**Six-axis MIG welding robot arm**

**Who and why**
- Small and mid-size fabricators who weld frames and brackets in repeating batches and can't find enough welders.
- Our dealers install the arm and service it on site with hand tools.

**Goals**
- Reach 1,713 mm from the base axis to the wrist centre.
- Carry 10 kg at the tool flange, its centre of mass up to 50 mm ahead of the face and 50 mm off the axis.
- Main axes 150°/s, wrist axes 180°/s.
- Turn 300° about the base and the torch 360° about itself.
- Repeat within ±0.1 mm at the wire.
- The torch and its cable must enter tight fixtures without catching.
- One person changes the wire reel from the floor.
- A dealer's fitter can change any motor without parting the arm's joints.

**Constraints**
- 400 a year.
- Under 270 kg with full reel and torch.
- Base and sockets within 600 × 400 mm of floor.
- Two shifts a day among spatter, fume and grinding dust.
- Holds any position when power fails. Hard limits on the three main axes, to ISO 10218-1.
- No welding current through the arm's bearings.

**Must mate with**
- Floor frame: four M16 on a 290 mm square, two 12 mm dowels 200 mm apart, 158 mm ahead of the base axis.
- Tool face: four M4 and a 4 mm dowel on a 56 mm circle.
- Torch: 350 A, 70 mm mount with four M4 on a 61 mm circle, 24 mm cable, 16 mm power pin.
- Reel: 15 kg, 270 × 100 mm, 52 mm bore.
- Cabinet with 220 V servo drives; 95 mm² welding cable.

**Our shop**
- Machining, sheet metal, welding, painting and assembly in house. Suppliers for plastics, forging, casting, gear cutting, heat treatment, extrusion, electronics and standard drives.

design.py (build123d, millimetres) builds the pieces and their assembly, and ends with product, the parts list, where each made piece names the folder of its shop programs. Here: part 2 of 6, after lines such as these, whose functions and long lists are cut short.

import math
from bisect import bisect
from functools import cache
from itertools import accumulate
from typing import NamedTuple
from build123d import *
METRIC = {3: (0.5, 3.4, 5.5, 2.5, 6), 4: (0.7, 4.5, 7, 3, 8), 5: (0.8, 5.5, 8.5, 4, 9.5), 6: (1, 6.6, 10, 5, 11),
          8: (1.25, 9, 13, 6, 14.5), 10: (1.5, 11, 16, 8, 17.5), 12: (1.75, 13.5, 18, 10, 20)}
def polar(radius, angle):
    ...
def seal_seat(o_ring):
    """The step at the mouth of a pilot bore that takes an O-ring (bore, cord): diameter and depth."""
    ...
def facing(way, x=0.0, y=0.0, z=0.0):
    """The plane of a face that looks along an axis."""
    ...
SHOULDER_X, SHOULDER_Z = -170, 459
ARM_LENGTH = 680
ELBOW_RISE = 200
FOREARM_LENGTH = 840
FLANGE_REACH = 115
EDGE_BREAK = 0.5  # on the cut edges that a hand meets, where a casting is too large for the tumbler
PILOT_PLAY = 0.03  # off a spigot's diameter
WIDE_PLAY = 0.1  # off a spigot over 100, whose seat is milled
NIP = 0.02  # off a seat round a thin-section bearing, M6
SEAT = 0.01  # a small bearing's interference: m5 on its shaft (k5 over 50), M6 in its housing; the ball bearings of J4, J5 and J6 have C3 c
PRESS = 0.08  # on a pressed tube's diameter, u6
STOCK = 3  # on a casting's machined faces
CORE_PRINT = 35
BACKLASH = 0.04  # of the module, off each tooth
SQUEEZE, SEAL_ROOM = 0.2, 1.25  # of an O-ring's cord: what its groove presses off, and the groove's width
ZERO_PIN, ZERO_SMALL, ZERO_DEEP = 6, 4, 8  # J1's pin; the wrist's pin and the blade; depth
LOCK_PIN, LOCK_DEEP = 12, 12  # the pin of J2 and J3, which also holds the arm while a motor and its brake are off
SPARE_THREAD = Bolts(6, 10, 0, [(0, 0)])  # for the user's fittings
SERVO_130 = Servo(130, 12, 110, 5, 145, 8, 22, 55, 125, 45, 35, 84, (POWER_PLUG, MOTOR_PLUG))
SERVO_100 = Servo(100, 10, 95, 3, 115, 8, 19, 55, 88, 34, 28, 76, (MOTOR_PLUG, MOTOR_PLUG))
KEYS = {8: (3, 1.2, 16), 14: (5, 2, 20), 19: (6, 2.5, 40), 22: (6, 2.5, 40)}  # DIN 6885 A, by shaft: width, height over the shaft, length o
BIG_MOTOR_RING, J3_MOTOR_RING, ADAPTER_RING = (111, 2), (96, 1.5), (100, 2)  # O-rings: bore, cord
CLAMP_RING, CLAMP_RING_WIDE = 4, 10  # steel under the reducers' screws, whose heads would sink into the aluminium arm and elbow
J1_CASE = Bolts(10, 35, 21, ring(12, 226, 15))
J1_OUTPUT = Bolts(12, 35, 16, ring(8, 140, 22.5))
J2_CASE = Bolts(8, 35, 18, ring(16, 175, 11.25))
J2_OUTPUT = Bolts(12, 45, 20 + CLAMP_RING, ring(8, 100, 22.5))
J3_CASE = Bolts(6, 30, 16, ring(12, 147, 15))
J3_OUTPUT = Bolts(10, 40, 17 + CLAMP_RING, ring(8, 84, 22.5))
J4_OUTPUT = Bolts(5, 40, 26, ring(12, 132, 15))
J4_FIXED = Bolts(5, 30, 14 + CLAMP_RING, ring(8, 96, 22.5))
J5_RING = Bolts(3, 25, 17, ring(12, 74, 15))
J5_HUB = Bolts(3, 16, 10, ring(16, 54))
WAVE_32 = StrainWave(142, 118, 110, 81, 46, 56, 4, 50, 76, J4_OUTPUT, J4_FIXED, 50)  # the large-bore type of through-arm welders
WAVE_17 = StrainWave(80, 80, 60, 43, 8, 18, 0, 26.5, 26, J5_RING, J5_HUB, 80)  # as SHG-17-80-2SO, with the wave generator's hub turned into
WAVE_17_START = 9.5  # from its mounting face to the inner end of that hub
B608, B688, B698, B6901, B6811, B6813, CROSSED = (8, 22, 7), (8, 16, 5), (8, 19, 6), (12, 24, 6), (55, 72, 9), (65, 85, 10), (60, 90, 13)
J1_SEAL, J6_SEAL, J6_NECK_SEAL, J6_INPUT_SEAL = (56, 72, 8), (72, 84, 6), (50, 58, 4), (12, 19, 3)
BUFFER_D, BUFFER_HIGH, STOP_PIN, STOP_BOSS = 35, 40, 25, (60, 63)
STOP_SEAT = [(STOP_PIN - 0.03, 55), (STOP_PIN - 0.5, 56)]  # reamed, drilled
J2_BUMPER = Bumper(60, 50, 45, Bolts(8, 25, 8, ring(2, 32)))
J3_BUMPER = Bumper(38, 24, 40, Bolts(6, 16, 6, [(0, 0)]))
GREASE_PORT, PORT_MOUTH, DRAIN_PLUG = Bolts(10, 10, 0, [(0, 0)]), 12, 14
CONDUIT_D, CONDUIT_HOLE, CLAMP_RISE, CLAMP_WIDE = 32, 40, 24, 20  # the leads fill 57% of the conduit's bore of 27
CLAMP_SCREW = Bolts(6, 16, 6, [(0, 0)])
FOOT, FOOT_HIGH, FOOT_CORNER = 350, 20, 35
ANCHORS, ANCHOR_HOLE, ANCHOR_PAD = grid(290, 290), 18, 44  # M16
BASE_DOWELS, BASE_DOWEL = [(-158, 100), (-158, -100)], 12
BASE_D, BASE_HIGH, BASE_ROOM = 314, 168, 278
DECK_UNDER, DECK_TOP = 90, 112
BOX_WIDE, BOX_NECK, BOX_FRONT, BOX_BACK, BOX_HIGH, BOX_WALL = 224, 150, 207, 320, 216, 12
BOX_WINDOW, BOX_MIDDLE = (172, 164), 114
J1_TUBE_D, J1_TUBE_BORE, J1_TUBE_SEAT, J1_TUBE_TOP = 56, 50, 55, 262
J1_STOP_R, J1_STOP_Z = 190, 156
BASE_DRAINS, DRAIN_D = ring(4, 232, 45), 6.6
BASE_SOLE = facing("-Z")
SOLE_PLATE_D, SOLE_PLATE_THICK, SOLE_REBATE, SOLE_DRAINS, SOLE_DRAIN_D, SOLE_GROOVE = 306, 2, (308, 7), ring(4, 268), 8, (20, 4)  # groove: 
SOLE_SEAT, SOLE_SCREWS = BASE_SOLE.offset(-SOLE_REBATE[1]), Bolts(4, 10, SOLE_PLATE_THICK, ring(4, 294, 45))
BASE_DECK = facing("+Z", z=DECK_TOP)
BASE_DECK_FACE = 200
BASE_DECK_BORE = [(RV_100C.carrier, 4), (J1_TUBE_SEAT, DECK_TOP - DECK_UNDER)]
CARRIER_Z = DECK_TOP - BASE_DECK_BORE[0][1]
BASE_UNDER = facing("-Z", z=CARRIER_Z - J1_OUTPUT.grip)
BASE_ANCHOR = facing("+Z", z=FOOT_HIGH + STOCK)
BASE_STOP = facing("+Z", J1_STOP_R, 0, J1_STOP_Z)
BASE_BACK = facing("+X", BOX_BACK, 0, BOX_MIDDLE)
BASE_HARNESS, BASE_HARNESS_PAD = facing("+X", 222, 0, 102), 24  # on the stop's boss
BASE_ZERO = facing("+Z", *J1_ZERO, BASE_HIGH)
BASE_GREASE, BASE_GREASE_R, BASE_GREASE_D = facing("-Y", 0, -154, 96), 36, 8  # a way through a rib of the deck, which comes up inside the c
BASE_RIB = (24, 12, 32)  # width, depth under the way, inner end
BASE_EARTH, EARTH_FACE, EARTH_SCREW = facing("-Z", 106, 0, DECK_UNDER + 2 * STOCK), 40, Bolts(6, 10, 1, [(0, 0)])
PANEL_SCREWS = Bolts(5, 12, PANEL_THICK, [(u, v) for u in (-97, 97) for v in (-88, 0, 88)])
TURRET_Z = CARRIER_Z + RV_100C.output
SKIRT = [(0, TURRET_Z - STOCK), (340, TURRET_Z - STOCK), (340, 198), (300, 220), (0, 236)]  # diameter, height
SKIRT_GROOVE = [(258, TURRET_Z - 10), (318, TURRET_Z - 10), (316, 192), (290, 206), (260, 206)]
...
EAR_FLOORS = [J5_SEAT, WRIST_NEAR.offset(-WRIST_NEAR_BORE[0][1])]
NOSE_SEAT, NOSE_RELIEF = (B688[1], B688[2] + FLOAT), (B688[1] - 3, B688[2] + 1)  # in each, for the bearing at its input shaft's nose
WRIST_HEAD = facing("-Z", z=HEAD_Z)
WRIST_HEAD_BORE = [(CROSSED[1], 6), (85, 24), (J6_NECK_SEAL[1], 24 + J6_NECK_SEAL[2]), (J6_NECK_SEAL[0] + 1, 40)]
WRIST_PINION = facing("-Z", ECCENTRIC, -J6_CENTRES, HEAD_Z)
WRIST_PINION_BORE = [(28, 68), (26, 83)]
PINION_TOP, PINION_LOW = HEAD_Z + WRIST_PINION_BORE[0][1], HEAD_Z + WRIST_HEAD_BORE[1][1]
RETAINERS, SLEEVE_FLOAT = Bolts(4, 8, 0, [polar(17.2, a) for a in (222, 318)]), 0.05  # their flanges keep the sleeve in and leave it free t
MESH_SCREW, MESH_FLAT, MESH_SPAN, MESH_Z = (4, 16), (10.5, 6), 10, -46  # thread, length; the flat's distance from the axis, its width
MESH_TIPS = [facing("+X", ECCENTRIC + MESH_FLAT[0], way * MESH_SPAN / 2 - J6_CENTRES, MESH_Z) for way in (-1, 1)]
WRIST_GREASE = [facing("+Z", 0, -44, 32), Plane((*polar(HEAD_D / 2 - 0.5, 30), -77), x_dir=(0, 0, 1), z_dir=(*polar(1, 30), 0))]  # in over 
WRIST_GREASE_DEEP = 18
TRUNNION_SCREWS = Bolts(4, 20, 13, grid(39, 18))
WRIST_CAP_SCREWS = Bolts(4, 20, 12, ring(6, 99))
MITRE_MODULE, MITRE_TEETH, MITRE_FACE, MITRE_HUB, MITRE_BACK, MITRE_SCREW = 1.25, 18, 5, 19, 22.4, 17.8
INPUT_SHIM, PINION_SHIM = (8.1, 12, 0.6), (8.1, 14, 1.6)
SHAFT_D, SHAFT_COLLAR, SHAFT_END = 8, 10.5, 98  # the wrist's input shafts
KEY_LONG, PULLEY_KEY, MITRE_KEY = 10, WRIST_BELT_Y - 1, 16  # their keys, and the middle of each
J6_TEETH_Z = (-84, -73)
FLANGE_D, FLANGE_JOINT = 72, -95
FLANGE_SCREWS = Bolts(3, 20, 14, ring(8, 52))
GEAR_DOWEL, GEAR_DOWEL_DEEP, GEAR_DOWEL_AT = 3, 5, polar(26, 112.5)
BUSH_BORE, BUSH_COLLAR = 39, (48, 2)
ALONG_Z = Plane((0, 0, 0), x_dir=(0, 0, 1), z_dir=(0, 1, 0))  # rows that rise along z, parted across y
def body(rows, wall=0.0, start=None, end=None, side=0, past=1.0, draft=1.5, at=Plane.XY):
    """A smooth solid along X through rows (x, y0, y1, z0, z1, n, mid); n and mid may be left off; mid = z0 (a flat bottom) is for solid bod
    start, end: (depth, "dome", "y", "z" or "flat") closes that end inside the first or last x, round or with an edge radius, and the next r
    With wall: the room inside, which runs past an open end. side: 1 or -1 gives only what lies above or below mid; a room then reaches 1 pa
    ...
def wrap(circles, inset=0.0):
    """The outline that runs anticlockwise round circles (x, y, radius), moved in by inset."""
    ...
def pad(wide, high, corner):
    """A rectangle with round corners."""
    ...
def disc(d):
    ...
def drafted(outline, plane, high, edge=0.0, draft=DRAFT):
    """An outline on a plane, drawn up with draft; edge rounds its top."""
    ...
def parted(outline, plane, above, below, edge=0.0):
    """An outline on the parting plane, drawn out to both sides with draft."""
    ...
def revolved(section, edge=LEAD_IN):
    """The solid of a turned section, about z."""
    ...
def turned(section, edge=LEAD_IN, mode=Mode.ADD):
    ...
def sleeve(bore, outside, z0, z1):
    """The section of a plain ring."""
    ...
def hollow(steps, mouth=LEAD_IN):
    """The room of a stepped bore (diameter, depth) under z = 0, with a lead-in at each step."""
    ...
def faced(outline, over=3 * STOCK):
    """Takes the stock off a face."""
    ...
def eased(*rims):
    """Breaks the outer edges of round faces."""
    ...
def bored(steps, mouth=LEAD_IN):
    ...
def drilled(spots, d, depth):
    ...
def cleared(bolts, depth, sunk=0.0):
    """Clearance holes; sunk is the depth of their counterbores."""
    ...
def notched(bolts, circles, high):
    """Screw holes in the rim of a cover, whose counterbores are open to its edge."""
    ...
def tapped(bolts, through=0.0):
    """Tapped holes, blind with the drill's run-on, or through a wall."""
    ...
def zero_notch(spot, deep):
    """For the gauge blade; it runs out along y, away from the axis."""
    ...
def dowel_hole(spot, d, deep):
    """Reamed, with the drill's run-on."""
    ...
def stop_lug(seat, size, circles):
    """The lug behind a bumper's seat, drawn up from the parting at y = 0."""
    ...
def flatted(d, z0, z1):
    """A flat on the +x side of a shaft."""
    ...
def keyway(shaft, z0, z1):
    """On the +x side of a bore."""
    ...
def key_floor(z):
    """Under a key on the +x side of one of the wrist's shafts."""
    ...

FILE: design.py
def keyseat(z):
    with BuildSketch(key_floor(z)) as seat:
        SlotOverall(KEY_LONG, KEYS[SHAFT_D][0], rotation=90)
    extrude(seat.sketch, SHAFT_D, mode=Mode.SUBTRACT)


def grease_way(d, deep):
    """A drilled way whose mouth is tapped for a flush plug."""
    way, thread = d - GREASE_PORT.pitch, GREASE_PORT.thread
    add(revolved([(0, 2), (d, 2), (d, -thread), (way, -thread), (way, -deep), (0, -deep - 0.3 * way)], 0), mode=Mode.SUBTRACT)


def cross_hole(d, z, reach):
    """A radial hole along +x, for a set screw."""
    with Locations(facing("+X", reach, 0, z)):
        bored([(d, reach)], 0)


def flank(module, teeth, backlash):
    """Points (radius, half angle) up an involute tooth of 20 degrees: root, start of the involute, middle, tip."""
    pitch, pressure = module * teeth / 2, math.radians(20)
    base, root, tip = pitch * math.cos(pressure), pitch - 1.25 * module, pitch + module
    involute = lambda r: math.tan(math.acos(base / r)) - math.acos(base / r)
    half = lambda r: math.degrees((math.pi * module / 2 - backlash) / (2 * pitch) + involute(pitch) - involute(max(r, base)))
    start = max(base, pitch - 1.05 * module)
    return [(root, half(start) + math.degrees(0.15 * module / root)), *((r, half(r)) for r in (start, (start + tip) / 2, tip))]


def toothed(rows, teeth):
    """A wheel's outline from its flank, with a tooth on +x."""
    edges = []
    for k in range(teeth):
        turn = 360 * k / teeth
        up, down = ([polar(r, turn + side * a) for r, a in rows] for side in (-1, 1))
        edges += [Edge.make_line(up[0], up[1]), Edge.make_three_point_arc(*up[1:]), Edge.make_line(up[3], down[3]), Edge.make_three_point_arc(*down[:0:-1]),
                  Edge.make_line(down[1], down[0]), Edge.make_line(down[0], polar(rows[0][0], turn + 360 / teeth - rows[0][1]))]
    return Face(Wire(edges))


def hobbed(module, teeth, z0, z1, backlash=BACKLASH):
    """Cuts spur teeth into a blank."""
    with BuildSketch(Plane.XY.offset(z0)) as gaps:
        Circle(module * (teeth / 2 + 2))
        add(toothed(flank(module, teeth, backlash * module), teeth), mode=Mode.SUBTRACT)
    extrude(gaps.sketch, z1 - z0, mode=Mode.SUBTRACT)


def bend_radius(thick):
    """Inside, as the press brake's dies give it."""
    return thick if thick <= 3 else math.ceil(1.5 * thick)


def strip(plane, points, thick):
    """The section of a bent sheet, along its middle line."""
    with BuildSketch(plane) as section:
        with BuildLine():
            FilletPolyline(*points, radius=bend_radius(thick) + thick / 2)
        trace(line_width=thick)
    return section.sketch


# ================================================================ Castings


def base_room():
    """The core under the deck and through the connector box, with its prints."""
    inner, floor, back = BOX_WIDE - 2 * BOX_WALL - 6, BOX_WALL, BOX_BACK - BOX_WALL
    with BuildPart() as room:
        with BuildSketch(Plane.XZ):
            Polygon((0, floor), (back, floor), (back, BOX_HIGH - BOX_WALL), (BOX_FRONT + BOX_WALL + 4, BOX_HIGH - BOX_WALL), (BOX_FRONT + BOX_WALL + 4, BOX_NECK - BOX_WALL),
                    (0, BOX_NECK - BOX_WALL), align=None)
        extrude(amount=inner / 2, both=True)
        fillet(room.edges(), 5)
        with Locations(facing("+Z", z=BOX_HIGH)):
            bored([(BASE_D - 10, BOX_HIGH - DECK_UNDER - STOCK)], 0)
        with Locations(BASE_STOP):
            add(Solid.extrude(wrap([(x, 0, STOP_BOSS[0] / 2) for x in (0, -STOP_BOSS[0] / 2)]), (0, 0, -STOP_BOSS[1])), mode=Mode.SUBTRACT)
        with Locations(BASE_HARNESS.offset(STOCK)):
            bored([(BASE_HARNESS_PAD, 22)], 0)
        add(drafted(disc(BASE_ROOM + 6), Plane.XY.offset(-CORE_PRINT), DECK_UNDER + CORE_PRINT, 6))
        wide, under, end = BASE_RIB
        add(drafted(pad(wide, BASE_D / 2, 8), facing("-Z", 0, -end - BASE_D / 4, BASE_GREASE.origin.Z), under, 3), mode=Mode.SUBTRACT)
        with BuildSketch(BASE_BACK.offset(-2 * BOX_WALL)):
            add(pad(*BOX_WINDOW, 12))
        extrude(amount=2 * BOX_WALL + CORE_PRINT)
    return room.part


def base_skin():
    floor = Plane.XY.offset(-STOCK)
    with BuildPart() as skin:
        add(drafted(disc(BASE_D), floor, BASE_HIGH + STOCK, 3))
        add(drafted(pad(FOOT, FOOT, FOOT_CORNER), floor, FOOT_HIGH + STOCK, 3))
        fillet(skin.edges(Select.NEW).sort_by(Axis.Z)[-1], 10)
        for front, high in ((0, BOX_NECK), (BOX_FRONT, BOX_HIGH)):
            long = BOX_BACK + 2 * STOCK - front - (0 if front else 20)
            add(drafted(pad(long, BOX_WIDE - (0 if front else 8), 10), facing("+Z", front + long / 2, 0, -STOCK), high + STOCK, 6, 1))
        with Locations(*ANCHORS):
            add(drafted(disc(ANCHOR_PAD), Plane.XY.offset(FOOT_HIGH - 1), 2 * STOCK + 1, draft=5))
        add(drafted(disc(BUFFER_D + 2), facing("+Z", J1_STOP_R, 0, BOX_NECK - 1), J1_STOP_Z - BOX_NECK + STOCK + 1, draft=5))
        add(drafted(disc(BASE_ROOM + 2), facing("-Z", z=BASE_HIGH + 1), BASE_HIGH + 1 - DECK_TOP - STOCK, 6), mode=Mode.SUBTRACT)
    return skin.part


BASE_GREASE_DEEP = -BASE_GREASE.origin.Y - BASE_GREASE_R - 3


def make_base():
    with BuildPart() as base:
        add(base_skin())
        add(base_room(), mode=Mode.SUBTRACT)
        with Locations(BASE_SOLE):
            faced(disc(4 * FOOT))
        with Locations(BASE_BACK):
            faced(disc(2 * BOX_WIDE))
            tapped(PANEL_SCREWS)
        chamfer(base.faces().filter_by(Plane.XY).sort_by(Axis.Z)[0].outer_wire().edges(), EDGE_BREAK)
        with Locations(BASE_SOLE):
            drilled([(x, -y) for x, y in BASE_DOWELS], BASE_DOWEL, FOOT_HIGH)
            bored([SOLE_REBATE], 0)
            Box(SOLE_GROOVE[0], 2 * FOOT, 2 * SOLE_GROOVE[1], mode=Mode.SUBTRACT)
        with Locations(SOLE_SEAT):
            tapped(SOLE_SCREWS)
        with Locations(BASE_ANCHOR):
            with Locations(*ANCHORS):
                faced(disc(ANCHOR_PAD + 2))
            drilled(ANCHORS, ANCHOR_HOLE, FOOT_HIGH + STOCK)
        with Locations(BASE_DECK):
            faced(disc(BASE_DECK_FACE))
            bored(BASE_DECK_BORE)
        with Locations(BASE_DECK.offset(2 * STOCK)):
            drilled(BASE_DRAINS, DRAIN_D, DECK_TOP - DECK_UNDER + 3 * STOCK)
        with Locations(BASE_UNDER.offset(BASE_UNDER.origin.Z - DECK_UNDER)):
            cleared(J1_OUTPUT, DECK_TOP - DECK_UNDER, BASE_UNDER.origin.Z - DECK_UNDER)
        with Locations(BASE_STOP):
            faced(disc(BUFFER_D + 3))
            bored(STOP_SEAT, 0)
        with Locations(BASE_GREASE):
            grease_way(DRAIN_PLUG, BASE_GREASE_DEEP)
        with Locations(BASE_DECK):
            drilled([(0, -BASE_GREASE_R)], BASE_GREASE_D, DECK_TOP - BASE_GREASE.origin.Z)
        with Locations(BASE_EARTH):
            faced(disc(EARTH_FACE))
            tapped(EARTH_SCREW)
        with Locations(BASE_HARNESS):
            faced(disc(BASE_HARNESS_PAD + 4))
            tapped(HARNESS_SCREW)
        with Locations(BASE_ZERO):
            bored([(ZERO_PIN, ZERO_DEEP)], 0)
    return base.part


@cache
def turret_skin():
    across = lambda x, z: facing("-Y", x, 0, z)
    reach, wide, high = J1_LUG
    with BuildPart() as skin:
        turned(SKIRT, 0)
        fillet(skin.edges().filter_by(GeomType.CIRCLE).group_by(Axis.Z)[1], 12)
        add(body(TURRET_ROWS, end=(BOSS_R - 1, "z"), at=ALONG_Z))
        add(parted(pad(TURRET_DECK_PAD + 8, 58, 10), across(J1_CENTRES, TURRET_DECK.origin.Z + STOCK - 28), TURRET_DECK_PAD / 2 + 2, TURRET_DECK_PAD / 2 + 2, 6))
        add(drafted(pad(TURRET_REEL_PAD[0] + 8, TURRET_REEL_PAD[1] + 8, 10), across(TURRET_REEL.origin.X, TURRET_REEL.origin.Z), STOCK - TURRET_REEL.origin.Y))
        for stop in TURRET_STOPS:
            add(stop_lug(stop, J2_BUMPER, J2_LUG))
        add(drafted(wrap(OUTLET_BOSS), TURRET_OUTLET.offset(-TURRET_OUTLET.origin.Y), TURRET_OUTLET.origin.Y, 4))
        add(drafted(wrap(TURRET_RIB), across(0, 0), TURRET_RIB_SIDE, 6))
        for face, outline, edge in ((TURRET_PANEL, pad(*TURRET_PANEL_SIZE, 14), 6), (TURRET_EYE, disc(TURRET_EYE_D), 3)):
            add(drafted(outline, face.offset(face.origin.Y), -face.origin.Y, edge))
        add(parted(pad(40, high, 4), across(20 - reach, TURRET_Z + 2 + high / 2), wide / 2, wide / 2, 3))
        x, z = polar(BOSS_R, ZERO_ANGLE)
        add(drafted(pad(2 * ZERO_LUG[1], ZERO_LUG[0], 6), facing("+Y", SHOULDER_X + x, 0, SHOULDER_Z + z).rotated((0, -ZERO_ANGLE, 0)), ZERO_LUG_Y, 3))
        add(drafted(disc(MOTOR_RECESS + 6), TURRET_MOTOR.offset(STOCK + 140).rotated((0, 0, 180)), 140, 6, 1.2), mode=Mode.SUBTRACT)
    return skin.part


def turret_well():
    """Where the J1 motor stands and the harness comes up."""
    well = parted(pad(260, 170, 20), facing("-Y", WELL_FRONT + 130, 0, TURRET_FLOOR + 85), -WELL_SIDE, 40)
    return well.fuse(parted(pad(TURRET_DECK_PAD + 32, 150, 5), facing("-Y", J1_CENTRES, 0, TURRET_DECK.origin.Z + STOCK + 75), TURRET_DECK_PAD / 2 + 8, TURRET_DECK_PAD / 2 + 8))


@cache
def turret_room():
    """The core that hollows the pedestal and forms the well."""
    with BuildPart() as room:
        add(body(TURRET_ROWS[:6], TURRET_WALL, at=ALONG_Z))
        with Locations((0, 0, TURRET_FLOOR + 3)):
            Box(800, 400, TURRET_ROOM_TOP - TURRET_FLOOR, align=(Align.CENTER, Align.CENTER, Align.MIN), mode=Mode.INTERSECT)
        with Locations(TURRET_MOTOR.offset(150)):
            bored([(MOTOR_RECESS + 2 * TURRET_WALL + 4, 300)], 0)
        add(turret_well())
        with Locations(TURRET_DECK.offset(STOCK - 0.5)):
            add(Solid.extrude(pad(TURRET_DECK_PAD, TURRET_DECK_PAD, 10), (0, 0, -20)), mode=Mode.SUBTRACT)
        with Locations(TURRET_GREASE.offset(STOCK), TURRET_HARNESS.offset(STOCK)):
            bored([(GREASE_PAD, 24)], 0)
    return room.part


def skirt_groove():
    return revolved(SKIRT_GROOVE, 0).cut(drafted(disc(PINION_BOSS), facing("+Z", J1_CENTRES, 0, PINION_BOSS_Z), 30, draft=-5))


def make_turret():
    with BuildPart() as turret:
        add(turret_skin())
        add(turret_room(), mode=Mode.SUBTRACT)
        add(skirt_groove(), mode=Mode.SUBTRACT)
        with Locations(TURRET_BOTTOM):
            faced(disc(SKIRT[1][0] + 4))
            bored(TURRET_J1_BORE)
            tapped(J1_CASE)
            drilled(TURRET_DRAINS, DRAIN_D, TURRET_DRAIN_DEEP)
        with Locations(TURRET_DECK):
            faced(pad(TURRET_DECK_PAD + 10, TURRET_DECK_PAD + 10, 12))
            bored(TURRET_PINION_BORE)
            tapped(J1_MOTOR)
        with Locations(TURRET_HARNESS):
            faced(disc(GREASE_PAD + 4))
            tapped(HARNESS_SCREW)
        with Locations(TURRET_GREASE):
            faced(disc(GREASE_PAD + 4))
            tapped(GREASE_PORT, TURRET_GREASE.origin.Z - TURRET_Z - TURRET_J1_BORE[1][1])
        with Locations(TURRET_J2):
            faced(disc(TURRET_J2_FACE))
            bored(TURRET_J2_BORE)
        with Locations(J2_SEAT):
            tapped(J2_CASE)
        with Locations(TURRET_MOTOR):
            faced(disc(TURRET_MOTOR_FACE))
            bored(TURRET_MOTOR_BORE)
            tapped(J2_MOTOR)
        with Locations(TURRET_VENT):
            tapped(GREASE_PORT, TURRET_MOTOR_BORE[1][1])
        with Locations(TURRET_REEL):
            faced(pad(TURRET_REEL_PAD[0] + 10, TURRET_REEL_PAD[1] + 10, 10))
            tapped(REEL_FOOT)
        with Locations(*TURRET_STOPS):
            tapped(J2_BUMPER.screws)
        with Locations(TURRET_OUTLET):
            bored([(CONDUIT_HOLE, OUTLET_DEEP)], 0)
        with Locations(TURRET_J1_ZERO):
            bored([(ZERO_PIN, TURRET_J1_ZERO.origin.Z - TURRET_Z)], 0)
        with Locations(TURRET_J2_ZERO):
            bored([(LOCK_PIN, ZERO_LUG_Y)], 0)
        with Locations(*TURRET_SPARES):
            tapped(SPARE_THREAD)
        eased(SKIRT_RIM)
    return turret.part


@cache
def arm_skin():
    from_parting = lambda face: face.offset(-abs(face.origin.Y - ARM_PARTING))
    rise = lambda face: abs(face.origin.Y - ARM_PARTING) + STOCK
    with BuildPart() as skin:
        add(body(ARM_ROWS, start=(HUB_R - 1, "z"), end=(TOP_R - 1, "z"), at=ALONG_Z))
        for face, d in ((ARM_J2, ARM_J2_FACE), (ARM_J3, ARM_J3_FACE), *((c, HUB_COVER_D + 4) for c in ARM_COVERS), *((c, CLAMP_PAD) for c in ARM_CLAMPS)):
            add(drafted(disc(d), from_parting(face), rise(face)))
        lugs = [(facing("-Y", x, ARM_LUG_Y, z), pad(*ARM_LUG, 7), 4) for x, z in ARM_LUGS]
        dog = Rot(0, 0, J3_DOG_ANGLE + 90) * pad(*J3_DOG, 6)
        for face, outline, edge in (*lugs, (ARM_ZEROS[0], disc(28), 2), (ARM_ZEROS[1], dog, 2)):
            add(drafted(outline, from_parting(face), ARM_PARTING - face.origin.Y, edge, 3))
    return skin.part


def hub_opening(web):
    return drafted(disc(HUB_OPENING + 2), web.offset(STOCK), ARM_COVERS[0].origin.Y - web.origin.Y, draft=1.2)


@cache
def arm_room():
    """The core from hub to hub, and out through their openings."""
    with BuildPart() as room:
        add(body(ARM_ROWS[1:-1], ARM_WALL, start=(8, "flat"), end=(8, "flat"), at=ALONG_Z))
        for web, d in zip(ARM_WEBS, (ARM_J2_FACE, ARM_J3_FACE)):
            with Locations(web.offset(STOCK + 1)):
                bored([(d - 12, 60)], 0)
        with Locations(*ARM_COVERS):
            drilled(HUB_COVER_SCREWS.spots, 4 * HUB_COVER_SCREWS.d, 40)
        with Locations((0, ARM_PARTING - DOG_RIB[1] / 2 - 10, ARM_LENGTH + J3_ZERO[1])):
            Box(2 * HUB_R, DOG_RIB[1], DOG_RIB[0], mode=Mode.SUBTRACT)
        for web in ARM_WEBS:
            add(hub_opening(web))
    return room.part


def make_lower_arm():
    with BuildPart() as arm:
        add(arm_skin())
        add(arm_room(), mode=Mode.SUBTRACT)
        for hub, d, steps, web, screws in zip((ARM_J2, ARM_J3), (ARM_J2_FACE, ARM_J3_FACE), (ARM_J2_BORE, ARM_J3_BORE), ARM_WEBS, (J2_OUTPUT, J3_OUTPUT)):
            with Locations(hub):
                faced(disc(d + 4))
                bored(steps)
            with Locations(web):
                faced(disc(HUB_OPENING - 2))
                cleared(screws, screws.grip - CLAMP_RING)
                tapped(GREASE_PORT, screws.grip - CLAMP_RING)
            with Locations(web, hub.offset(-steps[1][1])):
                bored([(GREASE_PORT.d, 2)], (PORT_MOUTH - GREASE_PORT.d) / 2)
        with Locations(*ARM_COVERS):
            faced(disc(HUB_COVER_D + 6))
            tapped(HUB_COVER_SCREWS)
        with Locations(*ARM_CLAMPS):
            faced(disc(CLAMP_PAD + 2))
            tapped(CLAMP_SCREW, 20)
        with Locations(*ARM_ZEROS):
            bored([(LOCK_PIN, LOCK_DEEP)], 0)
        eased(*ARM_RIMS)
    return arm.part


@cache
def elbow_skin():
    middle, long, (pad_long, pad_wide, pad_high) = facing("-Y"), BARREL_REAR - BARREL_FRONT + 2 * STOCK, BARREL_PAD
    with BuildPart() as skin:
        add(parted(wrap(WEB_OUTLINE), middle, WEB_WIDE / 2, WEB_WIDE / 2, WEB_EDGE))
        with BuildSketch(ELBOW_FRONT.offset(STOCK)):
            Circle(BARREL_D / 2)
        extrude(amount=-long)
        fillet(skin.edges(Select.NEW), WEB_EDGE)
        add(parted(disc(ELBOW_BOSS), middle, STOCK - ELBOW_MOTOR.origin.Y, ELBOW_J3.origin.Y + STOCK))
        fillet(skin.edges(Select.NEW), 7)
        for side, outline in ((1, FAR_WEB_POCKET), (-1, WEB_POCKET)):
            pocket = drafted(wrap(outline, -1), Plane.XY, WEB_WIDE / 2 + 12 - WEB_SKIN / 2, 4, 2).moved(Pos(0, 0, -WEB_WIDE / 2 - 12))
            add(middle * (pocket if side > 0 else pocket.mirror(Plane.XY)), mode=Mode.SUBTRACT)
        for x in BARREL_PADS:
            add(parted(pad(pad_long, pad_high, 5), facing("-Y", x, 0, ELBOW_RISE + pad_high / 2), pad_wide / 2, pad_wide / 2, 4))
        x, y, z = ELBOW_BRACKET.origin
        add(parted(pad(60, ELBOW_BRACKET_PAD[1], 6), facing("-Y", x + STOCK - 29, 0, z), ELBOW_BRACKET_PAD[0] / 2 - y, ELBOW_BRACKET_PAD[0] / 2 + y, 3))
        for post in ELBOW_POSTS:
            add(drafted(disc(POST_D + 4), facing("-Y", post.origin.X, 0, post.origin.Z), STOCK - post.origin.Y))
        for stop, outline in zip(ELBOW_STOPS, J3_LUGS):
            add(stop_lug(stop, J3_BUMPER, outline))
        add(drafted(wrap([(J3_ZERO[0] * out, -J3_ZERO[1] * out, r) for out, r in ((1, 14), (0.7, 18))]), facing("+Y"), ELBOW_ZERO.origin.Y, 2))
    return skin.part


def barrel_room():
    """The core through the barrel, with stock in its bores."""
    (front, ring_deep), (seat, seat_deep), (shaft, wall_deep) = ELBOW_FRONT_BORE
    (mouth, collar), long, less = ELBOW_REAR_BORE[0], BARREL_REAR - BARREL_FRONT, 2 * STOCK
    section = [(0, -long - 10), (mouth - less, -long - 10), (mouth - less, collar - long - 4), (BARREL_ROOM, collar - long + 4), (BARREL_ROOM, -wall_deep - STOCK - 8),
               (BARREL_ROOM - 16, -wall_deep - STOCK), (shaft - less, -wall_deep - STOCK), (shaft - less, STOCK - seat_deep), (seat - less, STOCK - seat_deep),
               (seat - less, STOCK - ring_deep), (front - less, STOCK - ring_deep), (front - less, 10), (0, 10)]
    return ELBOW_FRONT * revolved(section, 0)


ELBOW_GREASE_DEEP = (ELBOW_BOSS - ELBOW_MOTOR_BORE[0][0]) / 2 + 1

def make_elbow():
    with BuildPart() as elbow:
        add(elbow_skin())
        add(barrel_room(), mode=Mode.SUBTRACT)
        with Locations(ELBOW_J3):
            faced(disc(ELBOW_BOSS + 4), J3_BUMPER.deep)
            bored(ELBOW_J3_BORE)
        with Locations(J3_SEAT):
            tapped(J3_CASE)
        with Locations(ELBOW_MOTOR):
            faced(disc(ADAPTER_D + 24))
            bored(ELBOW_MOTOR_BORE)
            tapped(ADAPTER_SCREWS)
        with Locations(ELBOW_GREASE):
            grease_way(GREASE_PORT.d, ELBOW_GREASE_DEEP)
        with Locations(WEB_FLOOR):
            drilled([WEB_HOLE_AT], CONDUIT_HOLE, WEB_SKIN)
        with Locations(*ELBOW_POSTS):
            faced(disc(POST_D + 6))
            tapped(PLUG_COVER_SCREW)
        with Locations(ELBOW_FRONT):
            faced(disc(BARREL_D + 4))
            bored(ELBOW_FRONT_BORE)
            zero_notch(BARREL_ZERO, ZERO_DEEP)
        with Locations(ELBOW_REAR):
            faced(disc(BARREL_D + 4))
            bored(ELBOW_REAR_BORE)
            tapped(J4_PLATE_SCREWS)
        with Locations(ELBOW_WALL):
            faced(disc(ELBOW_WALL_FACE))
            cleared(J4_FIXED, J4_FIXED.grip - CLAMP_RING)
        with Locations(ELBOW_BRACKET):
            faced(pad(ELBOW_BRACKET_PAD[0] + 4, ELBOW_BRACKET_PAD[1] + 4, 2))
            tapped(BRACKET_FOOT)
        with Locations(LUG_RELIEF_END):
            faced(wrap([(y, z, LUG_RELIEF_D / 2) for y, z in LUG_RELIEF]), LUG_RELIEF_LONG)
        with Locations(*ELBOW_STOPS):
            tapped(J3_BUMPER.screws)
        with Locations(ELBOW_ZERO):
            bored([(LOCK_PIN, ELBOW_ZERO.origin.Y)], 0)
        with Locations(*ELBOW_SPARES):
            tapped(SPARE_THREAD)
        eased(*BOSS_RIMS, *BARREL_RIMS)
    return elbow.part


AS_CAST = Plane.XY.offset(-STOCK)  # a cover's joint face, which is milled to z = 0


def j4_cover_skin():
    boss, boss_high = J4_COVER_BOSS
    with BuildPart() as skin:
        add(drafted(wrap(J4_OUTLINE), AS_CAST, J4_COVER_HIGH + STOCK, 9))
        add(drafted(disc(boss), Plane.XY, boss_high + STOCK, 1, 3))
        fillet(skin.edges().filter_by_position(Axis.Z, J4_COVER_HIGH - 0.1, J4_COVER_HIGH + 0.1).sort_by_distance((0, 0, J4_COVER_HIGH))[0], 3)
        add(drafted(disc(POST_D + 4), CLIP_POST.offset(-CLIP_POST.origin.Z), CLIP_POST.origin.Z + STOCK))
    return skin.part


def j4_cover_room():
    return drafted(wrap(J4_OUTLINE, J4_COVER_RIM), AS_CAST, J4_COVER_HIGH - J4_COVER_TOP + STOCK, 4, 2)


def make_j4_cover():
    boss_high = J4_COVER_BOSS[1]
    with BuildPart() as cover:
        add(j4_cover_skin())
        add(j4_cover_room(), mode=Mode.SUBTRACT)
        split(bisect_by=Plane.XY)
        with Locations(facing("-Z", z=J4_COVER_HIGH - J4_COVER_TOP)):
            bored([(J4_SLEEVE_SEAT, boss_high)])
        notched(J4_COVER_SCREWS, J4_OUTLINE, J4_COVER_HIGH)
        with Locations(J4_COVER_FACE):
            faced(disc(J4_COVER_BOSS[0]))
            tapped(MOUTH_SCREWS)
        with Locations(CLIP_POST):
            faced(disc(POST_D + 6))
            tapped(CLIP_SCREW)
    return cover.part


def tube_d(z):
    """The forearm tube's outside diameter along its taper."""
    return TUBE_FRONT_D + (TUBE_REAR_D - TUBE_FRONT_D) * z / TUBE_LONG


TUBE_ROOM = [(TUBE_MOUTH, TUBE_LONG - TUBE_COLLAR), (tube_d(TUBE_LONG - TUBE_COLLAR - 12) - 2 * TUBE_WALL, TUBE_LONG - TUBE_COLLAR - 12),
             (tube_d(TUBE_FLOOR) - 2 * TUBE_WALL, TUBE_FLOOR + 3), (tube_d(TUBE_FLOOR) - 2 * TUBE_WALL - 6, TUBE_FLOOR)]
TUBE_RECESS = WAVE_32.back + 1
TUBE_SECTION = [(CABLE_WAY, -TUBE_SPIGOT[1]), (TUBE_SPIGOT[0] - WIDE_PLAY, -TUBE_SPIGOT[1]), (TUBE_SPIGOT[0] - WIDE_PLAY, TUBE_RELIEF), (TUBE_FRONT_D, TUBE_RELIEF),
                (TUBE_REAR_D, TUBE_LONG), (WAVE_32.pilot, TUBE_LONG), (WAVE_32.pilot, TUBE_LONG - TUBE_RECESS), (TUBE_MOUTH, TUBE_LONG - TUBE_RECESS), *TUBE_ROOM, (CABLE_WAY, TUBE_FLOOR)]


def make_forearm_tube():
    with BuildPart() as tube:
        turned(TUBE_SECTION)
        with Locations(facing("+Z", z=TUBE_LONG)):
            tapped(J4_OUTPUT)
            zero_notch(TUBE_ZERO, ZERO_DEEP)
        with Locations(ROOT_SEAT):
            with Locations(*FORK_ROOT.spots):
                faced(disc(ROOT_SEAT_D))
        with Locations(facing("+Z", z=TUBE_FLOOR)):
            cleared(FORK_ROOT, TUBE_THROUGH)
            drilled([(0, LEAD_Z)], LEAD_HOLE, TUBE_THROUGH)
            drilled([ROOT_DOWEL_AT], ROOT_DOWEL, TUBE_THROUGH)
    return tube.part


def cheek(side, y):
    """A plane across one cheek of the fork: side is 1 for the far one (+y), -1 for the near one."""
    return facing("+Y" if side > 0 else "-Y", y=side * y)


def on_cheek(side, spots):
    """Spots given as (x, z), on that plane."""
    return [(x, -side * z, *more) for x, z, *more in spots][::-side]


def fork_window(grown=0.0):
    return Solid.extrude(Pos(0, 0, -150) * wrap([(-100, 0, FORK_GAP), (WINDOW_END - FORK_GAP, 0, FORK_GAP)], -grown), (0, 0, 300))


def fork_arch():
    return Solid.extrude(Pos(0, 0, -150) * wrap([(WINDOW_END - 60, 0, FORK_GAP - 1), (ARCH_END - ARCH_R, 0, ARCH_R)]), (0, 0, 150 + ARCH_TOP))


def fork_block():
    return parted(wrap(FORK_OUTLINE), Plane.XZ, FORK_SIDE + STOCK, FORK_SIDE + STOCK)


def fork_neck():
    return body(FORK_NECK, at=Plane.XZ).fuse(FORK_REAR.offset(STOCK) * revolved(FORK_COLLAR, 0))


@cache
def fork_shell():
    """The fork with its window and the arch under the motors, before the belt channels and motor pockets."""
    with BuildPart() as fork:
        add(fork_block())
        add(fork_window(), mode=Mode.SUBTRACT)
        fillet(fork.edges(Select.NEW), FORK_EDGE)
        add(fork_neck().cut(fork_window()))
        add(fork_arch(), mode=Mode.SUBTRACT)
    return fork.part


@cache
def fork_casting():
    deep = FORK_SIDE + STOCK - FORK_FLOOR
    with BuildPart() as fork:
        add(fork_shell())
        for side in (1, -1):
            mouth = cheek(-side, -FORK_SIDE - STOCK)
            channel = drafted(wrap(on_cheek(-side, BELT_CASE), FORK_RIM), mouth, deep, draft=2)
            add(channel.cut(cheek(side, FORK_HUB + 1.5) * hollow([(FORK_HUB_FACE + 12, 10)], 0)), mode=Mode.SUBTRACT)
            for x, _ in (J5_MOTOR_AT, J6_MOTOR_AT):
                with Locations(cheek(-side, -FORK_FLOOR - 1) * Pos(x, side * MOTOR_POCKET_Z)):
                    add(drafted(pad(*MOTOR_POCKET, 5), Plane.XY, FORK_FLOOR + 1, draft=1), mode=Mode.SUBTRACT)
    return fork.part


def motor_seat(side, at):
    """The plane of a wrist motor's plate."""
    return cheek(side, MOTOR_SEAT).shift_origin((at[0], side * MOTOR_SEAT, at[1]))


MOTOR_SEAT_OUTLINE = [(x + math.copysign(BELT_ADJUST / 2, x), y, r + 0.5) for x, y, r in MOTOR_PLATE_OUTLINE]
FORK_J5_BORE = [(FORK_BORE, FORK_HUB - FORK_GAP)]
FORK_J6_BORE = [(B6811[1] - NIP, B6811[2]), (FORK_BORE, FORK_HUB - FORK_GAP)]


def make_fork():
    with BuildPart() as fork:
        add(fork_casting())
        for side, steps, motor in ((1, FORK_J5_BORE, J5_MOTOR_AT), (-1, FORK_J6_BORE, J6_MOTOR_AT)):
            with Locations(cheek(side, FORK_SIDE)):
                faced(disc(1000))
                tapped(COVER_SCREWS._replace(spots=on_cheek(side, COVER_SCREWS.spots)))
            with Locations(cheek(side, FORK_HUB)):
                faced(disc(FORK_HUB_FACE))
                bored(steps)
            with Locations(motor_seat(side, motor)):
                faced(wrap(on_cheek(side, MOTOR_SEAT_OUTLINE)), 2 * STOCK)
                tapped(MOTOR_PLATE_SCREWS._replace(spots=on_cheek(side, MOTOR_PLATE_SCREWS.spots)))
        with Locations(cheek(1, FORK_HUB)):
            tapped(J5_CAP_SCREWS, FORK_HUB - FORK_GAP)
        with Locations(GUARD_FACE):
            with Locations(*GUARD_SCREWS.spots):
                faced(disc(GUARD_FOOT + 1), STOCK)
            tapped(GUARD_SCREWS)
        with Locations(FORK_REAR):
            faced(disc(TUBE_FRONT_D + 20))
            bored(FORK_REAR_BORE)
            drilled([(0, LEAD_Z)], LEAD_HOLE, LEAD_DEEP)
        with Locations(FORK_REAR.offset(-TUBE_SPIGOT[1])):
            tapped(FORK_ROOT)
            dowel_hole(ROOT_DOWEL_AT, ROOT_DOWEL, ROOT_DOWEL_DEEP)
        with Locations(FORK_ZERO):
            bored([(ZERO_SMALL, FORK_SIDE - FORK_GAP)], 0)
        with Locations(*FORK_SPARES):
            tapped(SPARE_THREAD)
        with Locations(*FORK_NOSE):
            tapped(NOSE_THREAD)
    return fork.part


def side_cover_skin(side):
    return drafted(wrap(on_cheek(side, FORK_OUTLINE), COVER_INSET), AS_CAST, COVER_HIGH + STOCK, COVER_EDGE, COVER_DRAFT)


def side_cover_room(side):
    return drafted(wrap(on_cheek(side, BELT_CASE), COVER_RIM), AS_CAST, COVER_HIGH - COVER_TOP + STOCK, 2, COVER_DRAFT)


def make_side_cover(side):
    with BuildPart() as cover:
        add(side_cover_skin(side))
        add(side_cover_room(side), mode=Mode.SUBTRACT)
        split(bisect_by=Plane.XY)
        chamfer(cover.faces().sort_by(Axis.Z)[0].outer_wire().edges(), EDGE_BREAK)
        notched(COVER_SCREWS._replace(spots=on_cheek(side, COVER_SCREWS.spots)), on_cheek(side, FORK_OUTLINE), COVER_HIGH)
    return cover.part


def make_far_cover():
    return make_side_cover(1)


def make_near_cover():
    return make_side_cover(-1)


def wrist_gap():
    """The way of the torch cable between the ears."""
    with BuildPart() as gap:
        with BuildSketch(facing("+X", z=WRIST_THROAT + 70)):
            add(pad(2 * EAR_IN, 140, 14))
        extrude(amount=HEAD_D / 2 + 20, both=True)
        add(drafted(disc(NOSE_BOSS[0]), facing("+Y", y=-EAR_IN), NOSE_BOSS[1], 2, 20), mode=Mode.SUBTRACT)
    return gap.part


def wrist_skin():
    with BuildPart() as wrist:
        add(drafted(disc(HEAD_D), facing("+Z", z=HEAD_Z - STOCK), WRIST_THROAT + 6 - HEAD_Z + STOCK, 10, 0.5))
        for side, outline, edge in ((1, FAR_EAR, 6), (-1, NEAR_EAR, 12)):
            add(drafted(wrap(on_cheek(side, outline)), cheek(side, 0), EAR_OUT + STOCK, edge))
        split(bisect_by=Plane.XY.offset(HEAD_Z - STOCK))
    return wrist.part


def make_wrist():
    with BuildPart() as wrist:
        add(wrist_skin())
        add(wrist_gap(), mode=Mode.SUBTRACT)
        with Locations(WRIST_FAR, WRIST_HEAD):
            faced(disc(3 * HEAD_D))
        with Locations(WRIST_FAR):
            bored(WRIST_FAR_BORE)
        with Locations(J5_SEAT):
            tapped(J5_RING, J5_SEAT.origin.Y - EAR_IN)
        with Locations(WRIST_ZERO):
            bored([(ZERO_SMALL, ZERO_DEEP)], 0)
        with Locations(*WRIST_GREASE):
            grease_way(GREASE_PORT.d, WRIST_GREASE_DEEP)
        with Locations(WRIST_NEAR):
            faced(disc(NEAR_EAR_FACE))
            bored(WRIST_NEAR_BORE)
            tapped(TRUNNION_SCREWS)
        with Locations(*EAR_FLOORS):
            bored([NOSE_SEAT])
            bored([NOSE_RELIEF], 0)
        with Locations(WRIST_HEAD):
            bored(WRIST_HEAD_BORE)
            tapped(WRIST_CAP_SCREWS)
        with Locations(WRIST_PINION):
            bored(WRIST_PINION_BORE)
        with Locations(WRIST_PINION.offset(HEAD_Z - PINION_LOW)):
            tapped(RETAINERS)
        with Locations(*MESH_TIPS):
            faced(disc(MESH_SCREW[0]), 2 * MESH_SCREW[1])
    return wrist.part


# ================================================================ Turned and milled pieces

J1_TUBE_LONG, J1_TUBE_FOOT = J1_TUBE_TOP - DECK_UNDER, CARRIER_Z - DECK_UNDER
J1_TUBE_SECTION = [(J1_TUBE_BORE, 0), (J1_TUBE_SEAT + PRESS, 0), (J1_TUBE_SEAT + PRESS, J1_TUBE_FOOT), (J1_TUBE_D, J1_TUBE_FOOT), (J1_TUBE_D, J1_TUBE_LONG), (J1_TUBE_BORE, J1_TUBE_LONG)]


def make_j1_tube():
    with BuildPart() as tube:
        turned(J1_TUBE_SECTION)
    return tube.part


J1_GEAR_SECTION = sleeve(J1_GEAR_BORE, J1_MODULE * (J1_GEAR_TEETH + 2), 0, J1_GEAR_WIDE)


def make_j1_gear():
    with BuildPart() as gear:
        turned(J1_GEAR_SECTION)
        hobbed(J1_MODULE, J1_GEAR_TEETH, 0, J1_GEAR_WIDE)
        with Locations((0, 0, J1_GEAR_WIDE)):
            cleared(J1_GEAR_SCREWS, J1_GEAR_WIDE, J1_GEAR_WIDE - J1_GEAR_SCREWS.grip)
    return gear.part


J1_PINION_WIDE, J1_PINION_D = J1_GEAR_WIDE + 2, J1_MODULE * (J1_PINION_TEETH + 2)
J1_PINION_SECTION = [(SERVO_130.shaft, 0), (J1_PINION_D, 0), (J1_PINION_D, J1_PINION_WIDE), (J1_PINION_HUB, J1_PINION_WIDE), (J1_PINION_HUB, J1_PINION_LONG), (SERVO_130.shaft, J1_PINION_LONG)]
J1_PINION_SCREW, J1_PINION_SCREW_Z = 6, (J1_PINION_WIDE + J1_PINION_LONG) / 2


def make_j1_pinion():
    with BuildPart() as pinion:
        turned(J1_PINION_SECTION)
        hobbed(J1_MODULE, J1_PINION_TEETH, 0, J1_PINION_WIDE)
        keyway(SERVO_130.shaft, 0, J1_PINION_LONG)
        cross_hole(J1_PINION_SCREW, J1_PINION_SCREW_Z, J1_PINION_HUB / 2)
    return pinion.part


ADAPTER_PILOT, ADAPTER_SEAT = ELBOW_MOTOR_BORE[0][0] - WIDE_PLAY, seal_seat(J3_MOTOR_RING)
ADAPTER_SECTION = [(SERVO_100.pilot, -ADAPTER_SPIGOT), (ADAPTER_PILOT, -ADAPTER_SPIGOT), (ADAPTER_PILOT, 0), (ADAPTER_D, 0), (ADAPTER_D, ADAPTER_THICK), (ADAPTER_SEAT[0], ADAPTER_THICK),
                   (ADAPTER_SEAT[0], ADAPTER_THICK - ADAPTER_SEAT[1]), (SERVO_100.pilot, ADAPTER_THICK - ADAPTER_SEAT[1])]
ADAPTER_GROOVE = sleeve(ELBOW_MOTOR_BORE[0][0] - 2 * seal_seat(ADAPTER_RING)[1], ADAPTER_PILOT + 2, *(ADAPTER_GROOVE_Z + way * SEAL_ROOM * ADAPTER_RING[1] / 2 for way in (-1, 1)))


def make_j3_adapter():
    with BuildPart() as adapter:
        turned(ADAPTER_SECTION)
        turned(ADAPTER_GROOVE, 0, Mode.SUBTRACT)
        with Locations((0, 0, ADAPTER_THICK)):
            cleared(ADAPTER_SCREWS, ADAPTER_THICK)
            tapped(J3_MOTOR, ADAPTER_THICK)
    return adapter.part


def make_j4_plate():
    with BuildPart() as plate:
        with BuildSketch() as outline:
            add(wrap(J4_OUTLINE))
            with Locations((-J4_CENTRES, 0)):  # the motor slides in these slots to tension its belt
                SlotOverall(J4_PILOT_SLOT + BELT_ADJUST, J4_PILOT_SLOT, mode=Mode.SUBTRACT)
                with Locations(*J4_MOTOR.spots):
                    SlotOverall(METRIC[J4_MOTOR.d][1] + BELT_ADJUST, METRIC[J4_MOTOR.d][1], mode=Mode.SUBTRACT)
        extrude(amount=J4_PLATE_THICK)
        with BuildSketch(Plane.XY.offset(J4_PLATE_THICK)):
            with Locations(*NUT_BARS):
                SlotOverall(*NUT_BAR_POCKET)
        extrude(amount=-NUT_BAR_THICK, mode=Mode.SUBTRACT)
        add(revolved(sleeve(0, ELBOW_REAR_BORE[0][0] - WIDE_PLAY, -J4_SPIGOT, J4_SPIGOT)))
        with Locations(facing("-Z", z=-J4_SPIGOT)):
            bored(J4_PLATE_BORE)
        with Locations((0, 0, J4_PLATE_THICK)):
            cleared(J4_PLATE_SCREWS, J4_PLATE_THICK, J4_PLATE_THICK - J4_PLATE_SCREWS.grip)
            tapped(J4_COVER_SCREWS, J4_PLATE_THICK)
    return plate.part


# The input tube's z = 0 is the barrel's rear face.
J4_WAVE_Z = FORK_REAR.origin.X + TUBE_LONG - FOREARM_LENGTH - BARREL_REAR
J4_INPUT_FLOOR, J4_INPUT_END = J4_WAVE_Z + WAVE_32.hub, J4_BELT_Z + PULLEY_48.wide / 2 + RIM_THICK
J4_INPUT_SECTION = [(WAVE_32.shaft, J4_INPUT_FLOOR - J4_INPUT_GRIP), (J4_INPUT_SOCKET, J4_INPUT_FLOOR - J4_INPUT_GRIP), (J4_INPUT_SOCKET, J4_INPUT_FLOOR + 6), (J4_INPUT_D, J4_INPUT_FLOOR + 6),
                    (J4_INPUT_D, -J4_SPIGOT), (B6811[0] + SEAT, -J4_SPIGOT), (B6811[0] + SEAT, J4_INPUT_END), (WAVE_32.bore, J4_INPUT_END), (WAVE_32.bore, J4_INPUT_FLOOR), (WAVE_32.shaft, J4_INPUT_FLOOR)]
J4_INPUT_SCREW, J4_INPUT_SCREW_Z, FLAT_LONG = 5, J4_INPUT_FLOOR - J4_INPUT_GRIP / 2, 8


def make_j4_input_tube():
    with BuildPart() as tube:
        turned(J4_INPUT_SECTION)
        flatted(B6811[0], J4_BELT_Z - FLAT_LONG / 2, J4_BELT_Z + FLAT_LONG / 2)
        cross_hole(J4_INPUT_SCREW, J4_INPUT_SCREW_Z, J4_INPUT_SOCKET / 2)
    return tube.part


J4_SLEEVE_NECK = J4_COVER_BOSS[1] - J4_COVER_HIGH + J4_COVER_TOP
J4_SLEEVE_SECTION = [(J4_SLEEVE_BORE, 0), (J4_SLEEVE_SEAT + PRESS, 0), (J4_SLEEVE_SEAT + PRESS, J4_SLEEVE_NECK), (J4_SLEEVE_D, J4_SLEEVE_NECK), (J4_SLEEVE_D, J4_SLEEVE_LONG), (J4_SLEEVE_BORE, J4_SLEEVE_LONG)]


def make_j4_sleeve():
    with BuildPart() as tube:
        turned(J4_SLEEVE_SECTION)
    return tube.part


MOUTH_SECTION = sleeve(MOUTH_BORE, MOUTH_D, 0, MOUTH_THICK)


def make_sleeve_mouth():
    with BuildPart() as mouth:
        turned(MOUTH_SECTION, 0)
        fillet(mouth.faces().sort_by(Axis.Z)[-1].inner_wires().edges(), MOUTH_FLARE)
        with Locations((0, 0, MOUTH_THICK)):
            cleared(MOUTH_SCREWS, MOUTH_THICK, MOUTH_THICK - MOUTH_SCREWS.grip)
    return mouth.part


def pulley_section(size):
    """z = 0 is the middle of the teeth; the rim lies below them."""
    low = -size.wide / 2
    return [(size.bore, low - RIM_THICK), (round(size.d) + 2 * RIM_PROUD, low - RIM_THICK), (round(size.d) + 2 * RIM_PROUD, low), (size.d, low), (size.d, -low), (size.bore, -low)]


def groove_flank(size):
    """The +y half of the groove that lies on +x: its bottom, both ends of its straight flank, and where its rounded mouth meets the outside."""
    outside, along, across = size.d / 2, Vector(polar(1, GROOVE_FLANK)), Vector(polar(1, GROOVE_FLANK + 90))
    foot = Vector(outside - GROOVE_DEEP + GROOVE_R, 0) + across * GROOVE_R
    centre = foot + across * GROOVE_TIP
    straight = math.sqrt((outside - GROOVE_TIP) ** 2 - centre.dot(across) ** 2) - centre.dot(along)
    return Vector(outside - GROOVE_DEEP, 0), foot, foot + along * straight, (centre + along * straight).normalized() * outside


def make_pulley(size):
    bottom, foot, shoulder, tip = groove_flank(size)
    beyond = tip + tip.normalized()
    with BuildSketch() as groove:
        with BuildLine():
            RadiusArc(bottom, foot, GROOVE_R)
            Line(foot, shoulder)
            RadiusArc(shoulder, tip, -GROOVE_TIP)
            Polyline(tip, beyond, (beyond.X, 0))
            mirror(about=Plane.XZ)
        make_face()
    with BuildPart() as pulley:
        turned(pulley_section(size), 0.3)
        with BuildSketch(Plane.XY.offset(-size.wide / 2)):
            with PolarLocations(0, size.teeth):
                add(groove.sketch)
        extrude(amount=size.wide, mode=Mode.SUBTRACT)
        if size.bore in KEYS:
            keyway(size.bore, -size.wide, size.wide)
        cross_hole(size.screw, 0, size.d / 2)
    return pulley.part


def make_pulley_16():
    return make_pulley(PULLEY_16)


def make_pulley_24():
    return make_pulley(PULLEY_24)


def make_pulley_30():
    return make_pulley(PULLEY_30)


def make_pulley_48():
    return make_pulley(PULLEY_48)


# Cap, trunnion and the two input shafts: z is the distance from the wrist's centre along J5.
J5_FACE, J5_CAP_OUT = J5_SEAT.origin.Y + WAVE_17.high, FORK_HUB + J5_CAP_SCREWS.grip
J5_BEARING_Z = J5_CAP_OUT - 2 - B698[2]
J5_CAP_SECTION = [(WAVE_17.spline, J5_FACE - 2), (FORK_BORE - PILOT_PLAY, J5_FACE - 2), (FORK_BORE - PILOT_PLAY, FORK_HUB), (FORK_HUB_FACE - 1, FORK_HUB), (FORK_HUB_FACE - 1, J5_CAP_OUT),
                  (B698[1] - 4, J5_CAP_OUT), (B698[1] - 4, J5_BEARING_Z + B698[2]), (B698[1] - SEAT, J5_BEARING_Z + B698[2]), (B698[1] - SEAT, J5_FACE), (WAVE_17.spline, J5_FACE)]


def make_j5_cap():
    with BuildPart() as cap:
        turned(J5_CAP_SECTION)
        with Locations((0, 0, J5_CAP_OUT)):
            cleared(J5_HUB, J5_CAP_OUT - J5_FACE, J5_CAP_OUT - J5_FACE - J5_HUB.grip)
            cleared(J5_CAP_SCREWS, J5_CAP_SCREWS.grip)
    return cap.part


J5_HUB_END, J5_NOSE = J5_SEAT.origin.Y + WAVE_17.hub, J5_SEAT.origin.Y - B688[2]
JOURNAL = SHAFT_D + SEAT
J5_SHAFT_SECTION = [(0, J5_NOSE), (JOURNAL, J5_NOSE), (JOURNAL, J5_HUB_END), (SHAFT_COLLAR, J5_HUB_END), (SHAFT_COLLAR, J5_BEARING_Z), (JOURNAL, J5_BEARING_Z), (JOURNAL, SHAFT_END), (0, SHAFT_END)]
J5_SHAFT_KEYS = [PULLEY_KEY, J5_HUB_END - KEY_LONG / 2 - 2]


def make_j5_shaft():
    with BuildPart() as shaft:
        turned(J5_SHAFT_SECTION, 0.3)
        for z in J5_SHAFT_KEYS:
            keyseat(z)
    return shaft.part


# The wave generator is pressed up to the shaft's collar on the bench, and a spacer and the nose bearing shut it in there.
# Its thrust goes outward by the collar into the 698, and inward by the spacer into the 688.
GENERATOR_SPACER_SECTION = sleeve(SHAFT_D + 0.05, SHAFT_COLLAR, J5_SEAT.origin.Y, J5_SEAT.origin.Y + WAVE_17_START)


def make_generator_spacer():
    with BuildPart() as spacer:
        turned(GENERATOR_SPACER_SECTION, 0.2)
    return spacer.part

# The J6 input shaft runs on both sides of its mitre gear, 40 apart. At the peak, mesh and belt put 0.9 kN on the 608 (C0 1.37) and 0.4 kN on the 688 (C0 0.6).
TRUNNION_IN, J6_NOSE = J6_CENTRES + MITRE_BACK + INPUT_SHIM[2], EAR_OUT - WRIST_NEAR_BORE[0][1] - B688[2]
TRUNNION_SHOULDER = TRUNNION_IN + B608[2]
TRUNNION_OUT = TRUNNION_SHOULDER + 1 + J6_INPUT_SEAL[2]
TRUNNION_SECTION = [(27, EAR_OUT - 2), (WRIST_NEAR_BORE[0][0] - PILOT_PLAY, EAR_OUT - 2), (WRIST_NEAR_BORE[0][0] - PILOT_PLAY, EAR_OUT), (B6811[0] + SEAT, EAR_OUT), (B6811[0] + SEAT, FORK_HUB),
                    (B6811[0] + 5, FORK_HUB), (B6811[0] + 5, TRUNNION_OUT), (J6_INPUT_SEAL[1], TRUNNION_OUT), (J6_INPUT_SEAL[1], TRUNNION_SHOULDER), (B608[1] - SEAT, TRUNNION_SHOULDER),
                    (B608[1] - SEAT, TRUNNION_IN - 1), (27, TRUNNION_IN - 1)]


def make_j6_trunnion():
    with BuildPart() as trunnion:
        turned(TRUNNION_SECTION)
        with Locations((0, 0, TRUNNION_OUT)):
            cleared(TRUNNION_SCREWS, TRUNNION_OUT - EAR_OUT, TRUNNION_OUT - EAR_OUT - TRUNNION_SCREWS.grip)
    return trunnion.part


MITRE_NOSE = 9  # the pinion shaft ends this far from the mitre gears' apex
J6_SHAFT_SECTION = sleeve(0, JOURNAL, J6_NOSE, SHAFT_END)
J6_SHAFT_KEYS = [J6_CENTRES + MITRE_KEY, PULLEY_KEY]


def make_j6_shaft():
    with BuildPart() as shaft:
        turned(J6_SHAFT_SECTION, 0.3)
        for z in J6_SHAFT_KEYS:
            keyseat(z)
    return shaft.part


PULLEY_SPACER_SECTION = sleeve(SHAFT_D + 0.05, J6_INPUT_SEAL[0], TRUNNION_SHOULDER, WRIST_BELT_Y - PULLEY_24.wide / 2 - RIM_THICK)


def make_pulley_spacer():  # the input seal runs on it
    with BuildPart() as spacer:
        turned(PULLEY_SPACER_SECTION, 0.2)
    return spacer.part


# Pinion, eccentric sleeve, gear and flange: z is the distance from the wrist's centre toward the tool.
J6_PINION_D, J6_PINION_TEETH_Z = J6_MODULE * (J6_PINION_TEETH + 2), (-J6_TEETH_Z[1] - 1, -J6_TEETH_Z[0] + 1)
J6_PINION_SECTION = [(0, MITRE_NOSE), (SHAFT_D, MITRE_NOSE), (SHAFT_D, 0.5 - PINION_TOP), (B6901[0] + SEAT, 0.5 - PINION_TOP), (B6901[0] + SEAT, -PINION_LOW), (14, -PINION_LOW),
                     (14, J6_PINION_TEETH_Z[0]), (J6_PINION_D, J6_PINION_TEETH_Z[0]), (J6_PINION_D, J6_PINION_TEETH_Z[1]), (0, J6_PINION_TEETH_Z[1])]


def make_j6_pinion():
    with BuildPart() as pinion:
        turned(J6_PINION_SECTION, 0.3)
        hobbed(J6_MODULE, J6_PINION_TEETH, *J6_PINION_TEETH_Z, J6_BACKLASH)
        keyseat(MITRE_KEY)
    return pinion.part


SPACER_SECTION = sleeve(B6901[0] + 0.2, 15, 0, PINION_TOP - PINION_LOW - 2 * B6901[2])


def make_j6_spacer():
    with BuildPart() as spacer:
        turned(SPACER_SECTION, 0.3)
    return spacer.part


ECCENTRIC_END, ECCENTRIC_FLAT = -PINION_LOW - SLEEVE_FLOAT, facing("+X", MESH_FLAT[0], 0, -MESH_Z)
ECCENTRIC_SECTION = sleeve(18, WRIST_PINION_BORE[0][0] - SEAT, -PINION_TOP, ECCENTRIC_END)
ECCENTRIC_SEATS = [(facing("-Z", -ECCENTRIC, 0, -PINION_TOP), B6901[2]), (facing("+Z", -ECCENTRIC, 0, ECCENTRIC_END), B6901[2] - SLEEVE_FLOAT)]


def make_eccentric_sleeve():  # turned 25 degrees, it moves the pinion 0.17 into or out of mesh
    with BuildPart() as bush:
        turned(ECCENTRIC_SECTION, 0.2)
        for face, deep in ECCENTRIC_SEATS:
            with Locations(face):
                bored([(B6901[1] - SEAT, deep)])
        with BuildSketch(ECCENTRIC_FLAT):
            Rectangle(2 * B6901[1], MESH_FLAT[1])
        extrude(amount=MESH_FLAT[0], mode=Mode.SUBTRACT)
    return bush.part


CROSSED_Z, J6_GEAR_D = -HEAD_Z - WRIST_HEAD_BORE[0][1], J6_MODULE * (J6_GEAR_TEETH + 2)
J6_GEAR_SECTION = [(THROUGH_BORE, -WRIST_THROAT), (J6_NECK_SEAL[0], -WRIST_THROAT), (J6_NECK_SEAL[0], -J6_TEETH_Z[1]), (J6_GEAR_D, -J6_TEETH_Z[1]), (J6_GEAR_D, -J6_TEETH_Z[0]), (68, -J6_TEETH_Z[0]),
                   (68, CROSSED_Z), (CROSSED[0] + SEAT, CROSSED_Z), (CROSSED[0] + SEAT, -FLANGE_JOINT), (THROUGH_BORE, -FLANGE_JOINT)]


def make_j6_gear():
    with BuildPart() as gear:
        turned(J6_GEAR_SECTION)
        hobbed(J6_MODULE, J6_GEAR_TEETH, -J6_TEETH_Z[1], -J6_TEETH_Z[0], J6_BACKLASH)
        with Locations((0, 0, -FLANGE_JOINT)):
            tapped(FLANGE_SCREWS)
            dowel_hole(GEAR_DOWEL_AT, GEAR_DOWEL, GEAR_DOWEL_DEEP)
    return gear.part


WRIST_BUSH_SECTION = [(BUSH_BORE, -WRIST_THROAT - 2), (THROUGH_BORE - WIDE_PLAY, -WRIST_THROAT - 2), (THROUGH_BORE - WIDE_PLAY, FLANGE_REACH), (BUSH_COLLAR[0], FLANGE_REACH),
                      (BUSH_COLLAR[0], FLANGE_REACH + BUSH_COLLAR[1]), (BUSH_BORE, FLANGE_REACH + BUSH_COLLAR[1])]


def make_wrist_bush():  # keeps the torch cable from chafing; its collar is shut in by the disc, which it centres
    with BuildPart() as bush:
        turned(WRIST_BUSH_SECTION)
    return bush.part
